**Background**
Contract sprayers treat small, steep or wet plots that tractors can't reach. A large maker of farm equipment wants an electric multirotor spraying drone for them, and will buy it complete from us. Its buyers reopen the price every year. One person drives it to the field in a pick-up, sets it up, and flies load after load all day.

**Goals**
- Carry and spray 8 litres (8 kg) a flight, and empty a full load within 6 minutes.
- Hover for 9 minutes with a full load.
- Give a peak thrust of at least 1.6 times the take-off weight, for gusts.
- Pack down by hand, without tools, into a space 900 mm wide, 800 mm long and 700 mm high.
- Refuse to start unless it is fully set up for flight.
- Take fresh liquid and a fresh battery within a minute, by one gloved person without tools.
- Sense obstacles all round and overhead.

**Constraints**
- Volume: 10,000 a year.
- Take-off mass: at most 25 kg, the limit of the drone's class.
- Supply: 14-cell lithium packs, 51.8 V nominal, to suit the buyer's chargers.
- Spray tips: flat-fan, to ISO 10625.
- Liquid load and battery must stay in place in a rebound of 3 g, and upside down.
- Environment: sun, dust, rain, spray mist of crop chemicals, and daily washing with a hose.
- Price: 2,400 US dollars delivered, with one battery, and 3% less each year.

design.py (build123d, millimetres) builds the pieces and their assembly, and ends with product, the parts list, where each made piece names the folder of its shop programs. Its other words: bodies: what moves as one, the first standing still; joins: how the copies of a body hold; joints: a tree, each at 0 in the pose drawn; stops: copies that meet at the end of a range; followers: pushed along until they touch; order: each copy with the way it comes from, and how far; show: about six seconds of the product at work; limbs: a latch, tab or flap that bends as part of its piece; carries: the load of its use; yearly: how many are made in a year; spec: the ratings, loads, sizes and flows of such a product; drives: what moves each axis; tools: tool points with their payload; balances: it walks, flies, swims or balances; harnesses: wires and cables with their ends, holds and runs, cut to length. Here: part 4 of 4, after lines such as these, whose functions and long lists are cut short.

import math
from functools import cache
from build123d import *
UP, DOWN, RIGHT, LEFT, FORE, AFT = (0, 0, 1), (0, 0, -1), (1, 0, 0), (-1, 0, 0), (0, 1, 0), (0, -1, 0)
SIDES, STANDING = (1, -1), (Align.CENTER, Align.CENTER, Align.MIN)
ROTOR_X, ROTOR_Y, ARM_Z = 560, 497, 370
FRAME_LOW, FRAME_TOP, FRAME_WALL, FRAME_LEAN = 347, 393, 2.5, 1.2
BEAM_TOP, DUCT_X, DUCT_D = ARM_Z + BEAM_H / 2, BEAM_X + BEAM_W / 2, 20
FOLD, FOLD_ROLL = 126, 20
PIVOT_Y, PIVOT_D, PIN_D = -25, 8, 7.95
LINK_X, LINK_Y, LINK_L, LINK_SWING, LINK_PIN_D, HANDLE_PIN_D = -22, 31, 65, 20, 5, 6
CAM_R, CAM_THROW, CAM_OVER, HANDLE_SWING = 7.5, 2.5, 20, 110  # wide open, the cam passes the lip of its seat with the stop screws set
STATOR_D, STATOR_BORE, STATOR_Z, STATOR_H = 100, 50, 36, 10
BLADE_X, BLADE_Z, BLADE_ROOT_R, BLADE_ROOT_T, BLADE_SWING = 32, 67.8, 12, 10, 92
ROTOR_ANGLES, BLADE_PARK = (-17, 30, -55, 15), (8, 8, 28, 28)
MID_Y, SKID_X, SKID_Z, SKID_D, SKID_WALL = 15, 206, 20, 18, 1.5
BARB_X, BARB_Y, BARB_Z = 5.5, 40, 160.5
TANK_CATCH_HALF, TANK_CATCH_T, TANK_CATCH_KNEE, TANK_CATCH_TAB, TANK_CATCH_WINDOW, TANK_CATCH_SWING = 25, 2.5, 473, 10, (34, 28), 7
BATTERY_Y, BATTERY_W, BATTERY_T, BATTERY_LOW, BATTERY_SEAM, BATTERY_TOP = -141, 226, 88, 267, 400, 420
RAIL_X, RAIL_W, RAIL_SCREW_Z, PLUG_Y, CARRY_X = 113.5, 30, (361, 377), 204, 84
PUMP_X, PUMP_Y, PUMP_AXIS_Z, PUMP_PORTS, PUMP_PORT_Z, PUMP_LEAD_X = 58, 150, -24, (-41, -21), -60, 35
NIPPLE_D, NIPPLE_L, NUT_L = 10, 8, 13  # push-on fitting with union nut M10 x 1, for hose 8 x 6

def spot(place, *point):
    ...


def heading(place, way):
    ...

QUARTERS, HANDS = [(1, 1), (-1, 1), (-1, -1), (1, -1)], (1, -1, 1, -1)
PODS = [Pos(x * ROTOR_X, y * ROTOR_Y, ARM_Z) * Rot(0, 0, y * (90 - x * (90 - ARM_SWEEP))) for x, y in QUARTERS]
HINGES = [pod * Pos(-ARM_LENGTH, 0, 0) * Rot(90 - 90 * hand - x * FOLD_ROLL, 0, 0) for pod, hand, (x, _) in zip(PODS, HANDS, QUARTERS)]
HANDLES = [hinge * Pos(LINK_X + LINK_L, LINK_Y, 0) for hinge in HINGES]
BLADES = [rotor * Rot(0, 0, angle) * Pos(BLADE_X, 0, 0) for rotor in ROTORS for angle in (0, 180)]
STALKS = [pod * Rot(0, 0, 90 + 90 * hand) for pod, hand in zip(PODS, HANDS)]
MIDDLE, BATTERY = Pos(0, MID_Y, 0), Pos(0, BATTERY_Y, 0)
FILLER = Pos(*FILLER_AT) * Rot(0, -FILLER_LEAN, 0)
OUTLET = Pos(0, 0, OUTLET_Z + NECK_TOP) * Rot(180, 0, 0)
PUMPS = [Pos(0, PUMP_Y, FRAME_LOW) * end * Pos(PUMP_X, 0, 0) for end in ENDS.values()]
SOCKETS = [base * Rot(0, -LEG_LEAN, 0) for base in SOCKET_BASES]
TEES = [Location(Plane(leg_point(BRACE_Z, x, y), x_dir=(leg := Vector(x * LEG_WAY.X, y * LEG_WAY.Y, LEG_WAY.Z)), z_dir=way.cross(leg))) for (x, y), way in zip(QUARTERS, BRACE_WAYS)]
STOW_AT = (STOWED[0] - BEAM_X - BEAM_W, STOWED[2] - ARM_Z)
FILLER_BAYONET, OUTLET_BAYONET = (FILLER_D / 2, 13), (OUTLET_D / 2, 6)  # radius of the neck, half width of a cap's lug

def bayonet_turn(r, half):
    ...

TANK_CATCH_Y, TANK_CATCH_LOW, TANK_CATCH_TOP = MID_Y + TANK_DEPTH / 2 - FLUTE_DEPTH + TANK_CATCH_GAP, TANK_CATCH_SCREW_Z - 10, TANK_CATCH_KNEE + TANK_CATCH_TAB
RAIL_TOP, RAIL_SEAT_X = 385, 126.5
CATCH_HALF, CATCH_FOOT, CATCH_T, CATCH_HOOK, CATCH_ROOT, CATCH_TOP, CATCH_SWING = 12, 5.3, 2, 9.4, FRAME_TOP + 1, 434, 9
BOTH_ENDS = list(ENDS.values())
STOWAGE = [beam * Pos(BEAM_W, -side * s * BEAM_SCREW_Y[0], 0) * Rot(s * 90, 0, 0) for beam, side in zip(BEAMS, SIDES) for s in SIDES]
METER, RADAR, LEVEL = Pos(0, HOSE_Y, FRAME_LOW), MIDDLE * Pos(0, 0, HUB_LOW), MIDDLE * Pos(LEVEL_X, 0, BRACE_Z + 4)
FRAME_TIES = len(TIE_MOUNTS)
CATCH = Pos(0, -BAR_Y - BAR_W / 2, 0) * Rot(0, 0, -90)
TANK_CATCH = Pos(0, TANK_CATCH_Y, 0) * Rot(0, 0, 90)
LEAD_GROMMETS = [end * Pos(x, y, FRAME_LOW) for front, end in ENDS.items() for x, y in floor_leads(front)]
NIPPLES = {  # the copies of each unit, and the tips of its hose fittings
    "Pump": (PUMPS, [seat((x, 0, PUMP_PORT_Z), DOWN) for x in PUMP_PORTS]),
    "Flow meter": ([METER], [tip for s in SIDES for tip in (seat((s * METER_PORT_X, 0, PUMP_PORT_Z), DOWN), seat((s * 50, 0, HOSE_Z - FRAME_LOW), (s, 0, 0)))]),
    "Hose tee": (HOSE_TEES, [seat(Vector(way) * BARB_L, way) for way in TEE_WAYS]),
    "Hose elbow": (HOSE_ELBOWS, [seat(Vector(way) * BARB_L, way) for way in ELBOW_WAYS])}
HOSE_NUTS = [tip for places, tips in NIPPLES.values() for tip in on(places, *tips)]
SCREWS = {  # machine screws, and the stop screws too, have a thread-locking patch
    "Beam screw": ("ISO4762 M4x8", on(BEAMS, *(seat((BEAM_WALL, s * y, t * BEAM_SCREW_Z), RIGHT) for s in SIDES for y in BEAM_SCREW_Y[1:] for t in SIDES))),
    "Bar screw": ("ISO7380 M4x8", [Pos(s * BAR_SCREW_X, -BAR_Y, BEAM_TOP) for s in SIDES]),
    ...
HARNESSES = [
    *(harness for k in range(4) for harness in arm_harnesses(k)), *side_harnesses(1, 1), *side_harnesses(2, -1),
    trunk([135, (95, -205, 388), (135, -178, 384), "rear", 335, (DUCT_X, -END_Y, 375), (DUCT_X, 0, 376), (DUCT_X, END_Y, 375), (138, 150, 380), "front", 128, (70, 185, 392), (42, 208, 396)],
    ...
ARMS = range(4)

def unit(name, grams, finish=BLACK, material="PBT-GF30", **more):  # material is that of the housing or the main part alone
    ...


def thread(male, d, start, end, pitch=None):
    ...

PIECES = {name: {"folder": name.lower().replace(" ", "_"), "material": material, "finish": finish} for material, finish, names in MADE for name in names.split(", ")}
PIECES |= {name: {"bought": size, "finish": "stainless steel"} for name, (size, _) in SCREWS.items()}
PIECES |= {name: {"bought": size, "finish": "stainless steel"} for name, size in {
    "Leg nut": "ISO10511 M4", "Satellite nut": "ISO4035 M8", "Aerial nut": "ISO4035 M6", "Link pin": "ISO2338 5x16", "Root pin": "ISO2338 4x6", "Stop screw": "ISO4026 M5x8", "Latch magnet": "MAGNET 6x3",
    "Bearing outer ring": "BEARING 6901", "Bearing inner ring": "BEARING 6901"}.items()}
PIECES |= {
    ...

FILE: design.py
    "Board damper": unit("silicone vibration grommet M3, 30 Shore A", 0.2, "blue rubber", "silicone"),
    "Damper sleeve": unit("flanged steel sleeve for a vibration grommet M3", 0.3, "stainless steel", "stainless steel 304"),
    "Controller seal": unit("neutral-cure silicone sealant", 2, "black rubber", "silicone"),
    "Wave washer": unit("bearing preload wave washer 19 x 23.5 x 0.25, free height 2.5, 40 N", 0.3, "stainless steel", "stainless spring steel 301", flexible=True),
    "Tank valve": unit("snap-in spring poppet valve cartridge 14 mm with FKM seals", 2, "white plastic", "PP"),
    "Strainer": unit("thimble strainer 24 mm, 50 mesh", 3, "blue plastic", "PP"),
    "Vent valve": unit("duckbill vent valve 8 mm, lets air in", 1, "black rubber", "rubber FKM"),
    "Cap gasket": unit("closed-cell FKM foam gasket 88 x 100 x 4", 4, "black rubber", "foam"),
    "Grommet": unit("membrane grommet 14 mm", 1, "black rubber", "rubber EPDM"),
    "Lead grommet": unit("slit sealing plug 11 mm for a 4 mm lead", 0.4, "black rubber", "rubber EPDM"),
    "Port grommet": unit("slit membrane grommet 24 mm", 1.6, "black rubber", "rubber EPDM"),
    "Tube bush": unit("edge bush for a 31 mm bore", 1.4, "black rubber", "rubber EPDM"),
    "Tie mount": unit("screw-on cable tie saddle 12 x 9", 0.5, material="PA6"),
    "Socket seal": {"bought": "ORING 19.5x2", "material": "rubber FKM"},
    "Outlet seal": {"bought": "ORING 24x2.5", "material": "rubber FKM"},
    "Satellite seal": {"bought": "ORING 12x2", "material": "rubber EPDM"},
    "Friction ring": {"bought": "ORING 13x3", "material": "rubber EPDM"},
    "Thermal pad": unit("self-adhesive thermal pad 22 x 36 x 1", 2, "grey rubber", "silicone"),
    "Pivot spacer": unit("acetal thrust washer 8.2 x 16 x 1", 0.2, "white plastic", "acetal (POM)"),
    "Blade washer": unit("PTFE washer 8.2 x 22 x 0.8", 0.6, "#77787a plastic", "PTFE"),
    "Bearing spacer": unit("ground inner-ring spacer 12 x 15 x 12", 5.8, "stainless steel", "stainless steel 304"),
    "Handle pin": unit("grooved pin 6 x 18, type C, quarter-length grooves at one end", 4, "stainless steel", "stainless steel 304"),  # plain end first: the grooves grip one cheek, and the link turns on the plain shank
    "Shaft washer": unit("large washer ISO 7093 size 5", 1.5, "stainless steel", "stainless steel 304"),
}
PIECES["Pin washer"] = PIECES["Shaft washer"]
for name, (_, tips) in NIPPLES.items():
    PIECES[name]["threads"] = [thread(True, NIPPLE_D, spot(tip, 0, 0, -NUT_L - 1), spot(tip, 0, 0, -NIPPLE_L), 1) for tip in tips]

# Copies of each piece in one arm, by the body that carries them
ON_FORK = {"Hinge fork": 1, "Fork screw": 4, "Pivot sleeve": 1, "Pivot screw": 1, "Link pin": 1}
ON_ARM = {"Arm root": 1, "Stop screw": 2, "Pivot spacer": 2, "Arm tube": 1, "Latch sensor": 1, "Hose clip": 2, "Clip screw": 2, "Motor mount": 1, "Pinch screw": 2, "Motor base": 1, "Motor screw": 4, "Stator": 1, "Bearing outer ring": 2,
          "Pod bowl": 1, "Pod rim": 1, "Rim screw": 2, "Controller sink": 1, "Thermal pad": 1, "Controller board": 1, "Controller cover": 1, "Controller screw": 4, "Lamp lens": 1, "Controller strap": 1,
          "Strap screw": 2, "Nozzle stalk": 1, "Stalk screw": 2, "Nozzle valve": 1, "Hose union": 1, "Nozzle cap": 1, "Nozzle tip": 1, "Nozzle screw": 2,
          "Root pin": 1, "Key screw": 1, "Tube bush": 1, "Wave washer": 1, "Controller seal": 1}
ON_HANDLE = {"Latch handle": 1, "Handle pin": 1, "Latch magnet": 1}
ON_ROTOR = {"Motor bell": 1, "Magnet ring": 1, "Motor shaft": 1, "Bearing inner ring": 2, "Bearing spacer": 1, "Shaft washer": 1, "Shaft screw": 1, "Rotor hub": 1, "Clamp plate": 1, "Rotor screw": 4, "Blade pin": 2,
            "Blade washer": 4, "Pin washer": 2, "Blade screw": 2}
PER_ARM = ON_FORK | ON_ARM | ON_HANDLE | ON_ROTOR | {"Latch link": 1, "Friction ring": 2, "Port grommet": 1}


def numbered(name, count, skip=0):
    return [f"{name}-{skip * count + k + 1}" for k in range(count)]


def of_arm(k, *names):
    return [copy for name in names for copy in numbered(name, PER_ARM[name], k)]


def blades_of(k):
    return numbered("Propeller blade " + ("CCW" if HANDS[k] > 0 else "CW"), 2, k // 2)


def put(names, way=None, travel=40, place=Location()):
    names = [names] if isinstance(names, str) else names
    return {"put": names, "from": heading(place, way), "travel": travel} if way else {"put": names}


def along_axes(names, places, travel):
    """Steps for copies that come in along their own axes: those that point the same way go in together."""
    steps = {}
    for copy, place in zip(names, places):
        steps.setdefault(tuple(round(v, 6) + 0 for v in heading(place, UP)), []).append(copy)
    return [put(together, way, travel) for way, together in steps.items()]


def drive_in(name, count=None, skip=0, reach=2):
    size, places = SCREWS[name]
    count = count or len(places)
    return along_axes(numbered(name, count, skip), places[skip * count:], float(size.split("x")[1]) + reach)


def group(name, steps, way, travel=40, place=Location()):
    return [{"group": name, "steps": steps}, put("@" + name, way, travel, place)]


def twist_on(name, steps, at):
    built, fitted = group(name, steps, UP, 30, at)
    return [built, fitted | {"turn": {"at": spot(MIDDLE * at, 0, 0, 0), "axis": heading(at, UP), "angle": 90}}]


def arm_steps(k):
    hinge, pod, n = HINGES[k], PODS[k], k + 1
    fit = lambda name, way=None, travel=40, place=pod: put(of_arm(k, name), way, travel, place)
    screw = lambda name: drive_in(name, PER_ARM[name], k)
    lower, upper = zip(of_arm(k, "Bearing outer ring"), of_arm(k, "Bearing inner ring"))
    bell = [fit("Motor bell"), fit("Magnet ring", DOWN), fit("Motor shaft", UP)]
    motor = [fit("Motor base"), put(list(lower), DOWN), fit("Bearing spacer", UP), fit("Wave washer", UP), put(list(upper), UP), fit("Stator", UP), *group(f"bell {n}", bell, UP), fit("Shaft washer", DOWN), *screw("Shaft screw")]
    arm = [fit("Arm root"), fit("Stop screw", LEFT, 12), fit("Arm tube", RIGHT, 80), fit("Root pin", UP, 10, hinge), fit("Latch sensor", FORE, 20, hinge), fit("Hose clip", RIGHT, 360), *screw("Clip screw"),
           fit("Motor mount", RIGHT, 70), *screw("Key screw"), *screw("Pinch screw"), fit("Tube bush", RIGHT, 10), put(f"Tie mount-{FRAME_TIES + n}", AFT, 20, pod), *drive_in("Tie screw", 1, FRAME_TIES + k),
           *group(f"motor {n}", motor, UP), *screw("Motor screw"), fit("Controller sink", DOWN), fit("Controller strap", UP), *screw("Strap screw"), fit("Thermal pad", DOWN),
           *(put(spacer, way, 10, hinge) for spacer, way in zip(of_arm(k, "Pivot spacer"), (UP, DOWN)))]
    latch = [fit("Latch handle"), fit("Latch magnet", AFT, 10, hinge), fit("Latch link", LEFT, 20, hinge), fit("Handle pin", UP, 20, hinge)]
    return [*group(f"arm {n}", arm, RIGHT, 40, hinge), fit("Pivot sleeve", UP, 45, hinge), *screw("Pivot screw"),
            {"group": f"latch {n}", "steps": latch}, {"put": [f"@latch {n}"], "path": [heading(hinge, (2, 0, 0)), heading(hinge, (0, 18, 0)), heading(hinge, (30, 10, 0))]}, fit("Link pin", UP, 25, hinge)]


def pod_steps(k):
    """The controller's board is soldered to its leads, trimmed and varnished while it hangs clear of the sink; sealant, cover and screws follow at once."""
    n = k + 1
    fit = lambda name, way=None, travel=40: put(of_arm(k, name), way, travel)
    screw = lambda name: drive_in(name, PER_ARM[name], k)
    bowl = group(f"bowl {n}", [fit("Pod bowl"), put(f"Radio aerial-{n}", DOWN), put(f"Aerial nut-{n}", UP)], DOWN, 80) if k < 2 else [fit("Pod bowl", DOWN, 80)]
    return [*bowl, fit("Nozzle stalk", DOWN), *screw("Stalk screw"),
            fit("Pod rim", UP, 60), *screw("Rim screw"), put(of_arm(k, "Nozzle valve", "Hose union", "Nozzle cap", "Nozzle tip"), AFT, 30, STALKS[k]), *screw("Nozzle screw"),
            fit("Controller board", DOWN), {"put": of_arm(k, "Controller seal"), "in_place": "poured"},
            *group(f"controller cover {n}", [fit("Controller cover"), fit("Lamp lens", DOWN)], DOWN), *screw("Controller screw")]


def rotor_steps(k):
    washers = of_arm(k, "Blade washer")
    steps = [put(of_arm(k, "Rotor hub")), put(of_arm(k, "Blade pin"), DOWN), put(washers[::2], UP), put(blades_of(k), UP), put(of_arm(k, "Friction ring"), UP), put(washers[1::2], UP),
             put(of_arm(k, "Clamp plate"), UP), put(of_arm(k, "Pin washer"), UP), *drive_in("Blade screw", 2, k)]
    return [*group(f"propeller {k + 1}", steps, UP), *drive_in("Rotor screw", 4, k)]


def skid_steps(n, legs):
    steps = [put(f"Skid-{n}"), *({"put": [foot], "along": f"Skid-{n}"} for foot in numbered("Foot", 2, n - 1))]
    for k in legs:
        steps += [put(f"Leg socket-{k + 1}", UP, 45, SOCKETS[k]), *drive_in("Leg bolt", 1, k), put(f"Leg nut-{k + 1}", (0, -HANDS[k], 0), 12, SOCKETS[k])]
    return group(f"skid {n}", steps, DOWN)


SKID_OF, CLIP_OF = (1, 2, 2, 1), (0, 2, 3, 1)
CROSS = [put("Lower hub-1"), put(["Radar-1", "Radar scanner-1"], DOWN), put("Tank socket-1", UP), *drive_in("Radar screw"), put("Socket seal-1", UP), put(numbered("Brace", 4), UP),
         *group("upper hub", [put("Upper hub-1"), put("Level sensor-1", UP), *drive_in("Level screw")], UP), *drive_in("Hub screw")]
TANK = [put("Tank-1"), *twist_on("outlet", [put("Outlet cap-1"), put("Tank valve-1", UP), put("Outlet seal-1", UP), put("Strainer-1", UP)], OUTLET),
        *twist_on("filler", [put("Filler cap-1"), put("Cap gasket-1", DOWN, 40, FILLER), put("Vent valve-1", UP, 20, FILLER)], FILLER)]
PACK = [put("Battery case-1"), put("Cell pack-1", UP, 150), *group("battery lid", [put("Battery lid-1"), put("Battery handle-1", UP), *drive_in("Handle screw")], UP)]
NOSE = [put("Nose cover-1"), *(step for n in (1, 2) for step in group(f"satellite aerial {n}", [put(f"Satellite aerial-{n}"), put(f"Satellite seal-{n}", DOWN)], UP)), put(numbered("Satellite nut", 2), DOWN, 70),
        *group("upward radar", [put("Upward radar-1"), put("Upward radar gasket-1", DOWN)], UP), *drive_in("Upward radar screw"),
        put("Compass-1", DOWN), *drive_in("Compass screw")]
PAN_WAY = [(0, 0, -52), (0, 25, 0), (0, 0, -25), (0, 90, 0)]
ORDER = [
    put("Rear frame-1"), put(numbered("Duct bush", 2, 1), FORE, 10), put(numbered("Side beam", 2), FORE, 70),
    *group("front frame", [put("Front frame-1"), put(numbered("Duct bush", 2), AFT, 10)], FORE, 60), *drive_in("Beam screw", reach=25),
    *group("bay bar", [put("Bay bar-1"), put("Battery catch-1", AFT), *drive_in("Catch screw")], DOWN, 50), *drive_in("Bar screw"),
    put(numbered("Stowage clip", 2), RIGHT), put(numbered("Stowage clip", 2, 1), LEFT), *drive_in("Stowage screw"), put("Battery rail-1", LEFT), put("Battery rail-2", RIGHT), *drive_in("Rail screw", reach=25),
    *(step for k in ARMS for step in [put(of_arm(k, "Hinge fork"), RIGHT, 30, HINGES[k]), *drive_in("Fork screw", 4, k)]),
    put("Grommet-1", DOWN), put(numbered("Lead grommet", len(LEAD_GROMMETS)), UP, 50), *(put(of_arm(k, "Port grommet"), LEFT, 10, HINGES[k]) for k in ARMS),
    put(numbered("Tie mount", FRAME_TIES), UP, 50), *drive_in("Tie screw", FRAME_TIES),
    put(["Pump-1", "Pump rotor-1"], DOWN), put(["Pump-2", "Pump rotor-2"], DOWN), *drive_in("Pump screw"),
    put("Flow meter-1", DOWN), *drive_in("Meter screw"), *(put([f"Camera-{k + 1}", *numbered("Flood lens", 4, k)], DOWN) for k in range(2)), *drive_in("Camera screw"),
    *skid_steps(1, (0, 3)), *skid_steps(2, (1, 2)), *drive_in("Socket screw", reach=50), put(numbered("Hose tee", 2) + numbered("Hose elbow", 2), DOWN), *drive_in("Fitting screw"), *group("cross", CROSS, DOWN, 200),
    *(step for k in ARMS for step in [put(f"Tee body-{k + 1}", DOWN, 20, TEES[k]), put(f"Tee cap-{k + 1}", UP, 20, TEES[k]), *drive_in("Tee screw", 4, k)]),
    *group("power board", [put("Power board-1"), put("Battery plug-1", UP)], UP, 50), *drive_in("Plug screw"),
    *group("avionics", [put("Avionics board-1"), put(numbered("Board damper", 4), DOWN, 10), put(numbered("Damper sleeve", 4), UP, 10)], UP, 50), *drive_in("Damper screw"),
    put("Spray board-1", UP, 50), *drive_in("Board screw"),
    *(step for k in ARMS for step in arm_steps(k)), *(step for k in ARMS for step in pod_steps(k)),
    *(put(f"Hose nut-{n}", UP, 45 if tip.position.Y > 0 else NUT_L + 1, tip) for n, tip in enumerate(HOSE_NUTS, 1)), put(["Nose gasket-1", "Tail gasket-1"], UP),
    *group("nose", NOSE, UP, 80), *group("tail", [put("Tail cover-1"), {"put": ["Status lamp-1", *numbered("Status lens", 3)], "path": [(0, 6, 0), (0, 0, -70)]}], UP, 80),
    *drive_in("Cover screw"), *drive_in("Tab screw"), put("Tank catch-1", AFT), *drive_in("Tank catch screw", reach=7),
    *({"put": [f"{name} pan-1"], "path": [heading(end, move) for move in PAN_WAY]} for name, end in zip(("Nose", "Tail"), BOTH_ENDS)),
    *drive_in("Pan screw"), *(step for k in ARMS for step in rotor_steps(k)), *group("tank", TANK, UP, 270), *group("battery", PACK, UP, 170),
]

BODIES = {"frame": ["Rear frame-1"], "tank": ["Tank-1"], "outlet cap": ["Outlet cap-1", "Tank valve-1", "Outlet seal-1", "Strainer-1"], "filler cap": ["Filler cap-1", "Cap gasket-1", "Vent valve-1"],
          "battery": ["Battery case-1", "Battery lid-1", "Battery handle-1", "Cell pack-1", *numbered("Handle screw", 2)], "radar scanner": ["Radar scanner-1"]}
JOINTS = [
    {"name": "tank lift", "type": "slide", "on": "frame", "moves": "tank", "at": (0, MID_Y, BEAM_TOP), "axis": UP, "range": [0, 270], "comes_out": True, "holds_by": "hand",  # on its way in and out; once home, the tank catch locks it down
     "after": {"tank catch": TANK_CATCH_SWING}},
    *({"name": name, "type": "hinge", "on": "tank", "moves": name, "at": spot(MIDDLE * at, 0, 0, 0), "axis": heading(at, UP), "range": [0, bayonet_turn(*sizes)], "holds_by": pair}
      for name, at, sizes, pair in (("filler cap", FILLER, FILLER_BAYONET, ["Cap gasket-1", "Tank-1"]), ("outlet cap", OUTLET, OUTLET_BAYONET, ["Outlet seal-1", "Tank-1"]))),
    {"name": "battery lift", "type": "slide", "on": "frame", "moves": "battery", "at": (0, BATTERY_Y, ARM_Z), "axis": UP, "range": [0, 170], "comes_out": True, "holds_by": "hand",  # once home, the catch locks it
     "after": {"battery catch": CATCH_SWING, "battery latch 1": 5, "battery latch 2": 5}},
    {"name": "radar scan", "type": "hinge", "on": "frame", "moves": "radar scanner", "at": spot(RADAR, 0, 0, -20), "axis": UP},
]
DRIVES = [{"joint": "radar scan", "by": ["Radar-1", "Radar scanner-1"], "rated": 0.02, "peak": 0.05, "speed": 5400}]
JOINS = [["Battery plug-1", "Power board-1", "solder"], ["Status lamp-1", "Tail cover-1", "glue"], ["Battery lid-1", "Battery case-1", "weld"], ["Cell pack-1", "Battery case-1", "glue"],
         ["Tank valve-1", "Outlet cap-1", "snap"], ["Strainer-1", "Outlet cap-1", "press"], ["Vent valve-1", "Filler cap-1", "snap"], ["Cap gasket-1", "Filler cap-1", "press"], ["Grommet-1", "Front frame-1", "snap"],
         *([f"Foot-{k + 1}", f"Skid-{k // 2 + 1}", "press"] for k in range(4)), *([f"Duct bush-{k + 1}", ("Front frame-1", "Rear frame-1")[k // 2], "snap"] for k in range(4))]
JOINS += [["Nose gasket-1", "Front frame-1", "glue"], ["Tail gasket-1", "Rear frame-1", "glue"], ["Upward radar gasket-1", "Upward radar-1", "glue"], *([damper, "Avionics board-1", "snap"] for damper in numbered("Board damper", 4))]
JOINS += [[f"{name}-{n}", "Front frame-1" if at.position.Y > 0 else "Rear frame-1", "press"] for name, places in (("Lead grommet", LEAD_GROMMETS), ("Port grommet", HINGES)) for n, at in enumerate(places, 1)]
STOPS, LIMBS, FOLLOWERS, PARKED, BLADES_IN, BLADE_TUCK = [], [], [], {}, {}, 22
LIMBS.append({"name": "battery catch", "of": "Battery catch-1", "box": [[0, -CATCH_HALF - 1, CATCH_ROOT + 0.5], [CATCH_HOOK + 1, CATCH_HALF + 1, CATCH_TOP + 1]],
              "at": spot(CATCH, CATCH_FOOT - CATCH_T / 2, 0, CATCH_ROOT + 0.5), "axis": heading(CATCH, AFT), "range": [0, CATCH_SWING]})
LIMBS.append({"name": "tank catch", "of": "Tank catch-1", "box": [[-1, -TANK_CATCH_HALF - 1, FRAME_TOP], [TANK_CATCH_TAB + 2 * TANK_CATCH_T, TANK_CATCH_HALF + 1, TANK_CATCH_TOP + 1]],
              "at": spot(TANK_CATCH, TANK_CATCH_T / 2, 0, FRAME_TOP), "axis": heading(TANK_CATCH, FORE), "range": [0, TANK_CATCH_SWING]})
for n, (pump, end) in enumerate(zip(PUMPS, BOTH_ENDS), 1):
    BODIES[f"pump rotor {n}"] = [f"Pump rotor-{n}"]
    JOINTS.append({"name": f"pump {n}", "type": "hinge", "on": "frame", "moves": f"pump rotor {n}", "at": spot(pump, 0, 0, PUMP_AXIS_Z), "axis": heading(pump, RIGHT)})
    DRIVES.append({"joint": f"pump {n}", "by": [f"Pump-{n}", f"Pump rotor-{n}"], "rated": 0.08, "peak": 0.15, "speed": 18000})
    LIMBS.append({"name": f"battery latch {n}", "of": f"Battery rail-{n}", "box": [[RAIL_X - 4, -11, RAIL_TOP + 1], [RAIL_X + 4, 11, BATTERY_TOP + 9]],
                  "at": spot(BATTERY * end, RAIL_X + 1.25, 0, RAIL_TOP + 1), "axis": heading(end, FORE), "range": [0, 5]})

for k, (hinge, pod, hand) in enumerate(zip(HINGES, PODS, HANDS)):
    n, pivot, clip = k + 1, heading(hinge, UP), f"Stowage clip-{CLIP_OF[k] + 1}"
    park = {f"rotor {n}": (hand * (pod.orientation.Z + 90 - hand * BLADE_PARK[k] - ROTOR_ANGLES[k])) % 360}
    swing = {f"blade {n}a": 90, f"blade {n}b": -90}
    PARKED, BLADES_IN = PARKED | park, BLADES_IN | swing
    BODIES |= {f"arm {n}": of_arm(k, *ON_ARM) + [f"Tie {name}-{FRAME_TIES + n}" for name in ("mount", "screw")] + [f"Radio aerial-{n}", f"Aerial nut-{n}"] * (k < 2), f"link {n}": of_arm(k, "Latch link"), f"handle {n}": of_arm(k, *ON_HANDLE), f"rotor {n}": of_arm(k, *ON_ROTOR)}
    JOINTS += [
        {"name": f"link {n}", "type": "hinge", "on": "frame", "moves": f"link {n}", "at": spot(hinge, LINK_X, LINK_Y, 0), "axis": pivot, "range": [0, LINK_SWING], "after": {f"latch {n}": HANDLE_SWING}, "holds_by": "hand"},
        {"name": f"latch {n}", "type": "hinge", "on": f"link {n}", "moves": f"handle {n}", "at": spot(HANDLES[k], 0, 0, 0), "axis": pivot, "range": [0, HANDLE_SWING], "holds_by": of_arm(k, "Latch handle", "Arm root")},
        {"name": f"fold {n}", "type": "hinge", "on": "frame", "moves": f"arm {n}", "at": spot(hinge, 0, PIVOT_Y, 0), "axis": heading(hinge, DOWN), "range": [0, FOLD],
         "after": {**park, **swing, f"latch {n}": HANDLE_SWING, f"link {n}": LINK_SWING}, "holds_by": of_arm(k, "Latch handle", "Arm root")},  # folded, the stowage clip holds it
        {"name": f"rotor {n}", "type": "hinge", "on": f"arm {n}", "moves": f"rotor {n}", "at": spot(pod, 0, 0, STATOR_Z), "axis": (0, 0, hand)},
    ]
    for letter, blade, place, ring, washer in zip("ab", blades_of(k), BLADES[2 * k:], of_arm(k, "Friction ring"), of_arm(k, "Blade washer")[1::2]):
        BODIES[f"blade {n}{letter}"] = [blade, ring]
        JOINTS.append({"name": f"blade {n}{letter}", "type": "hinge", "on": f"rotor {n}", "moves": f"blade {n}{letter}", "at": spot(place, 0, 0, BLADE_Z), "axis": UP, "range": [-BLADE_SWING, BLADE_SWING], "holds_by": [ring, washer]})
    DRIVES.append({"joint": f"rotor {n}", "by": of_arm(k, "Stator", "Magnet ring"), "rated": 3.6, "peak": 5.5, "speed": 26100})  # 64 N at 2,300 rpm and 2.6 N m, 115 N at 3,100 rpm and 4.7 N m
    STOPS += [{"joint": f"fold {n}", "at": 0, "between": [f"Stop screw-{2 * n}", f"Hinge fork-{n}"]}, {"joint": f"fold {n}", "at": FOLD, "between": [f"Arm tube-{n}", clip]}]
    for s, lip, root, start in ((1, "outer", (-19, 4), (-23, 4)), (-1, "inner", (-14.7, -14.8), (-16.6, -13.5))):
        (x, y), place = STOW_AT, STOWAGE[CLIP_OF[k]]
        low, high = sorted((y + start[1], y + s * 28))
        LIMBS.append({"name": f"{lip} lip {n}", "of": clip, "box": [[x + start[0], low, -7], [x + 22, high, 7]], "at": spot(place, x + root[0], y + root[1], 0), "axis": heading(place, (0, 0, s)), "range": [0, 6]})
        FOLLOWERS.append({"joint": f"{lip} lip {n}", "between": [f"{lip} lip {n}", f"Arm tube-{n}"], "toward": -1})
    JOINS += [[*of_arm(k, a, b), how] for a, b, how in (
        ("Arm tube", "Arm root", "glue"), ("Latch sensor", "Arm root", "glue"), ("Link pin", "Hinge fork", "press"), ("Handle pin", "Latch handle", "press"), ("Latch magnet", "Latch handle", "glue"),
        ("Motor mount", "Arm tube", "clamp"), ("Controller strap", "Arm tube", "clamp"), ("Stator", "Motor base", "glue"), ("Magnet ring", "Motor bell", "glue"), ("Motor shaft", "Motor bell", "press"),
        ("Thermal pad", "Controller sink", "glue"), ("Lamp lens", "Controller cover", "weld"), ("Controller seal", "Controller sink", "glue"), ("Root pin", "Arm root", "press"), ("Tube bush", "Arm tube", "press"))]
    JOINS.append([of_arm(k, "Bearing outer ring")[0], f"Motor base-{n}", "glue"])
    JOINS += [[copy, other, how] for name, other, how in (("Hose clip", f"Arm tube-{n}", "clamp"), ("Bearing inner ring", f"Motor shaft-{n}", "press")) for copy in of_arm(k, name)]
    JOINS += [[f"Tee {half}-{n}", tube, "clamp"] for half in ("body", "cap") for tube in (f"Skid-{SKID_OF[k]}", f"Brace-{n}")] + [[f"{half} hub-1", f"Brace-{n}", "clamp"] for half in ("Lower", "Upper")]
FOLDS = [joint for joint in JOINTS if joint["name"].startswith("fold")]
for fore, aft in zip(FOLDS[:2], FOLDS[:1:-1]):  # the rear arms fold first
    fore["after"] |= aft["after"] | {aft["name"]: FOLD}


def all_arms(name, value):
    return {f"{name} {k + 1}": value for k in ARMS}


product = {
    "name": "Folding agricultural spraying quadcopter, 8 litres",
    "yearly": 10000,
    "pieces": PIECES,
    "bodies": BODIES,
    "joins": JOINS,
    "joints": JOINTS,
    "stops": STOPS,
    "limbs": LIMBS,
    "followers": FOLLOWERS,
    "drives": DRIVES,
    "tools": [{"on": "Tank-1", "at": (0, MID_Y, 320), "payload_kg": 8}],
    "balances": True,
    "harnesses": HARNESSES,
    "order": ORDER,
    "carries": [{"on": ["Tank-1"], "newtons": 80}],
    "show": [
        {"light": True, "seconds": 0.3},
        {"move": {**{name: 2160 + angle for name, angle in PARKED.items()}, "pump 1": 2880, "pump 2": 2880, "radar scan": 1080}, "seconds": 3.5, "steady": True},
        {"move": {**BLADES_IN, **all_arms("latch", HANDLE_SWING)}, "seconds": 0.8},
        {"move": all_arms("link", LINK_SWING), "seconds": 0.3},
        {"move": {"fold 3": FOLD, "fold 4": FOLD}, "seconds": 0.9},
        {"move": {"fold 1": FOLD, "fold 2": FOLD}, "seconds": 0.9},
        {"move": {name: 2160 + PARKED[name] + BLADE_TUCK for name in ("rotor 3", "rotor 4")}, "seconds": 0.3},
    ],
    "spec": {"grams": 16800, "size": [None, None, 553], "volts": 51.8, "watts": 3000, "run_hours": 0.15,
             "flows": [{"of": "water", "bar": 0.03, "in": (0, MID_Y, 320), "out": (s * BARB_X, MID_Y + BARB_Y - 1, BARB_Z), "bore": 3} for s in SIDES]},
}
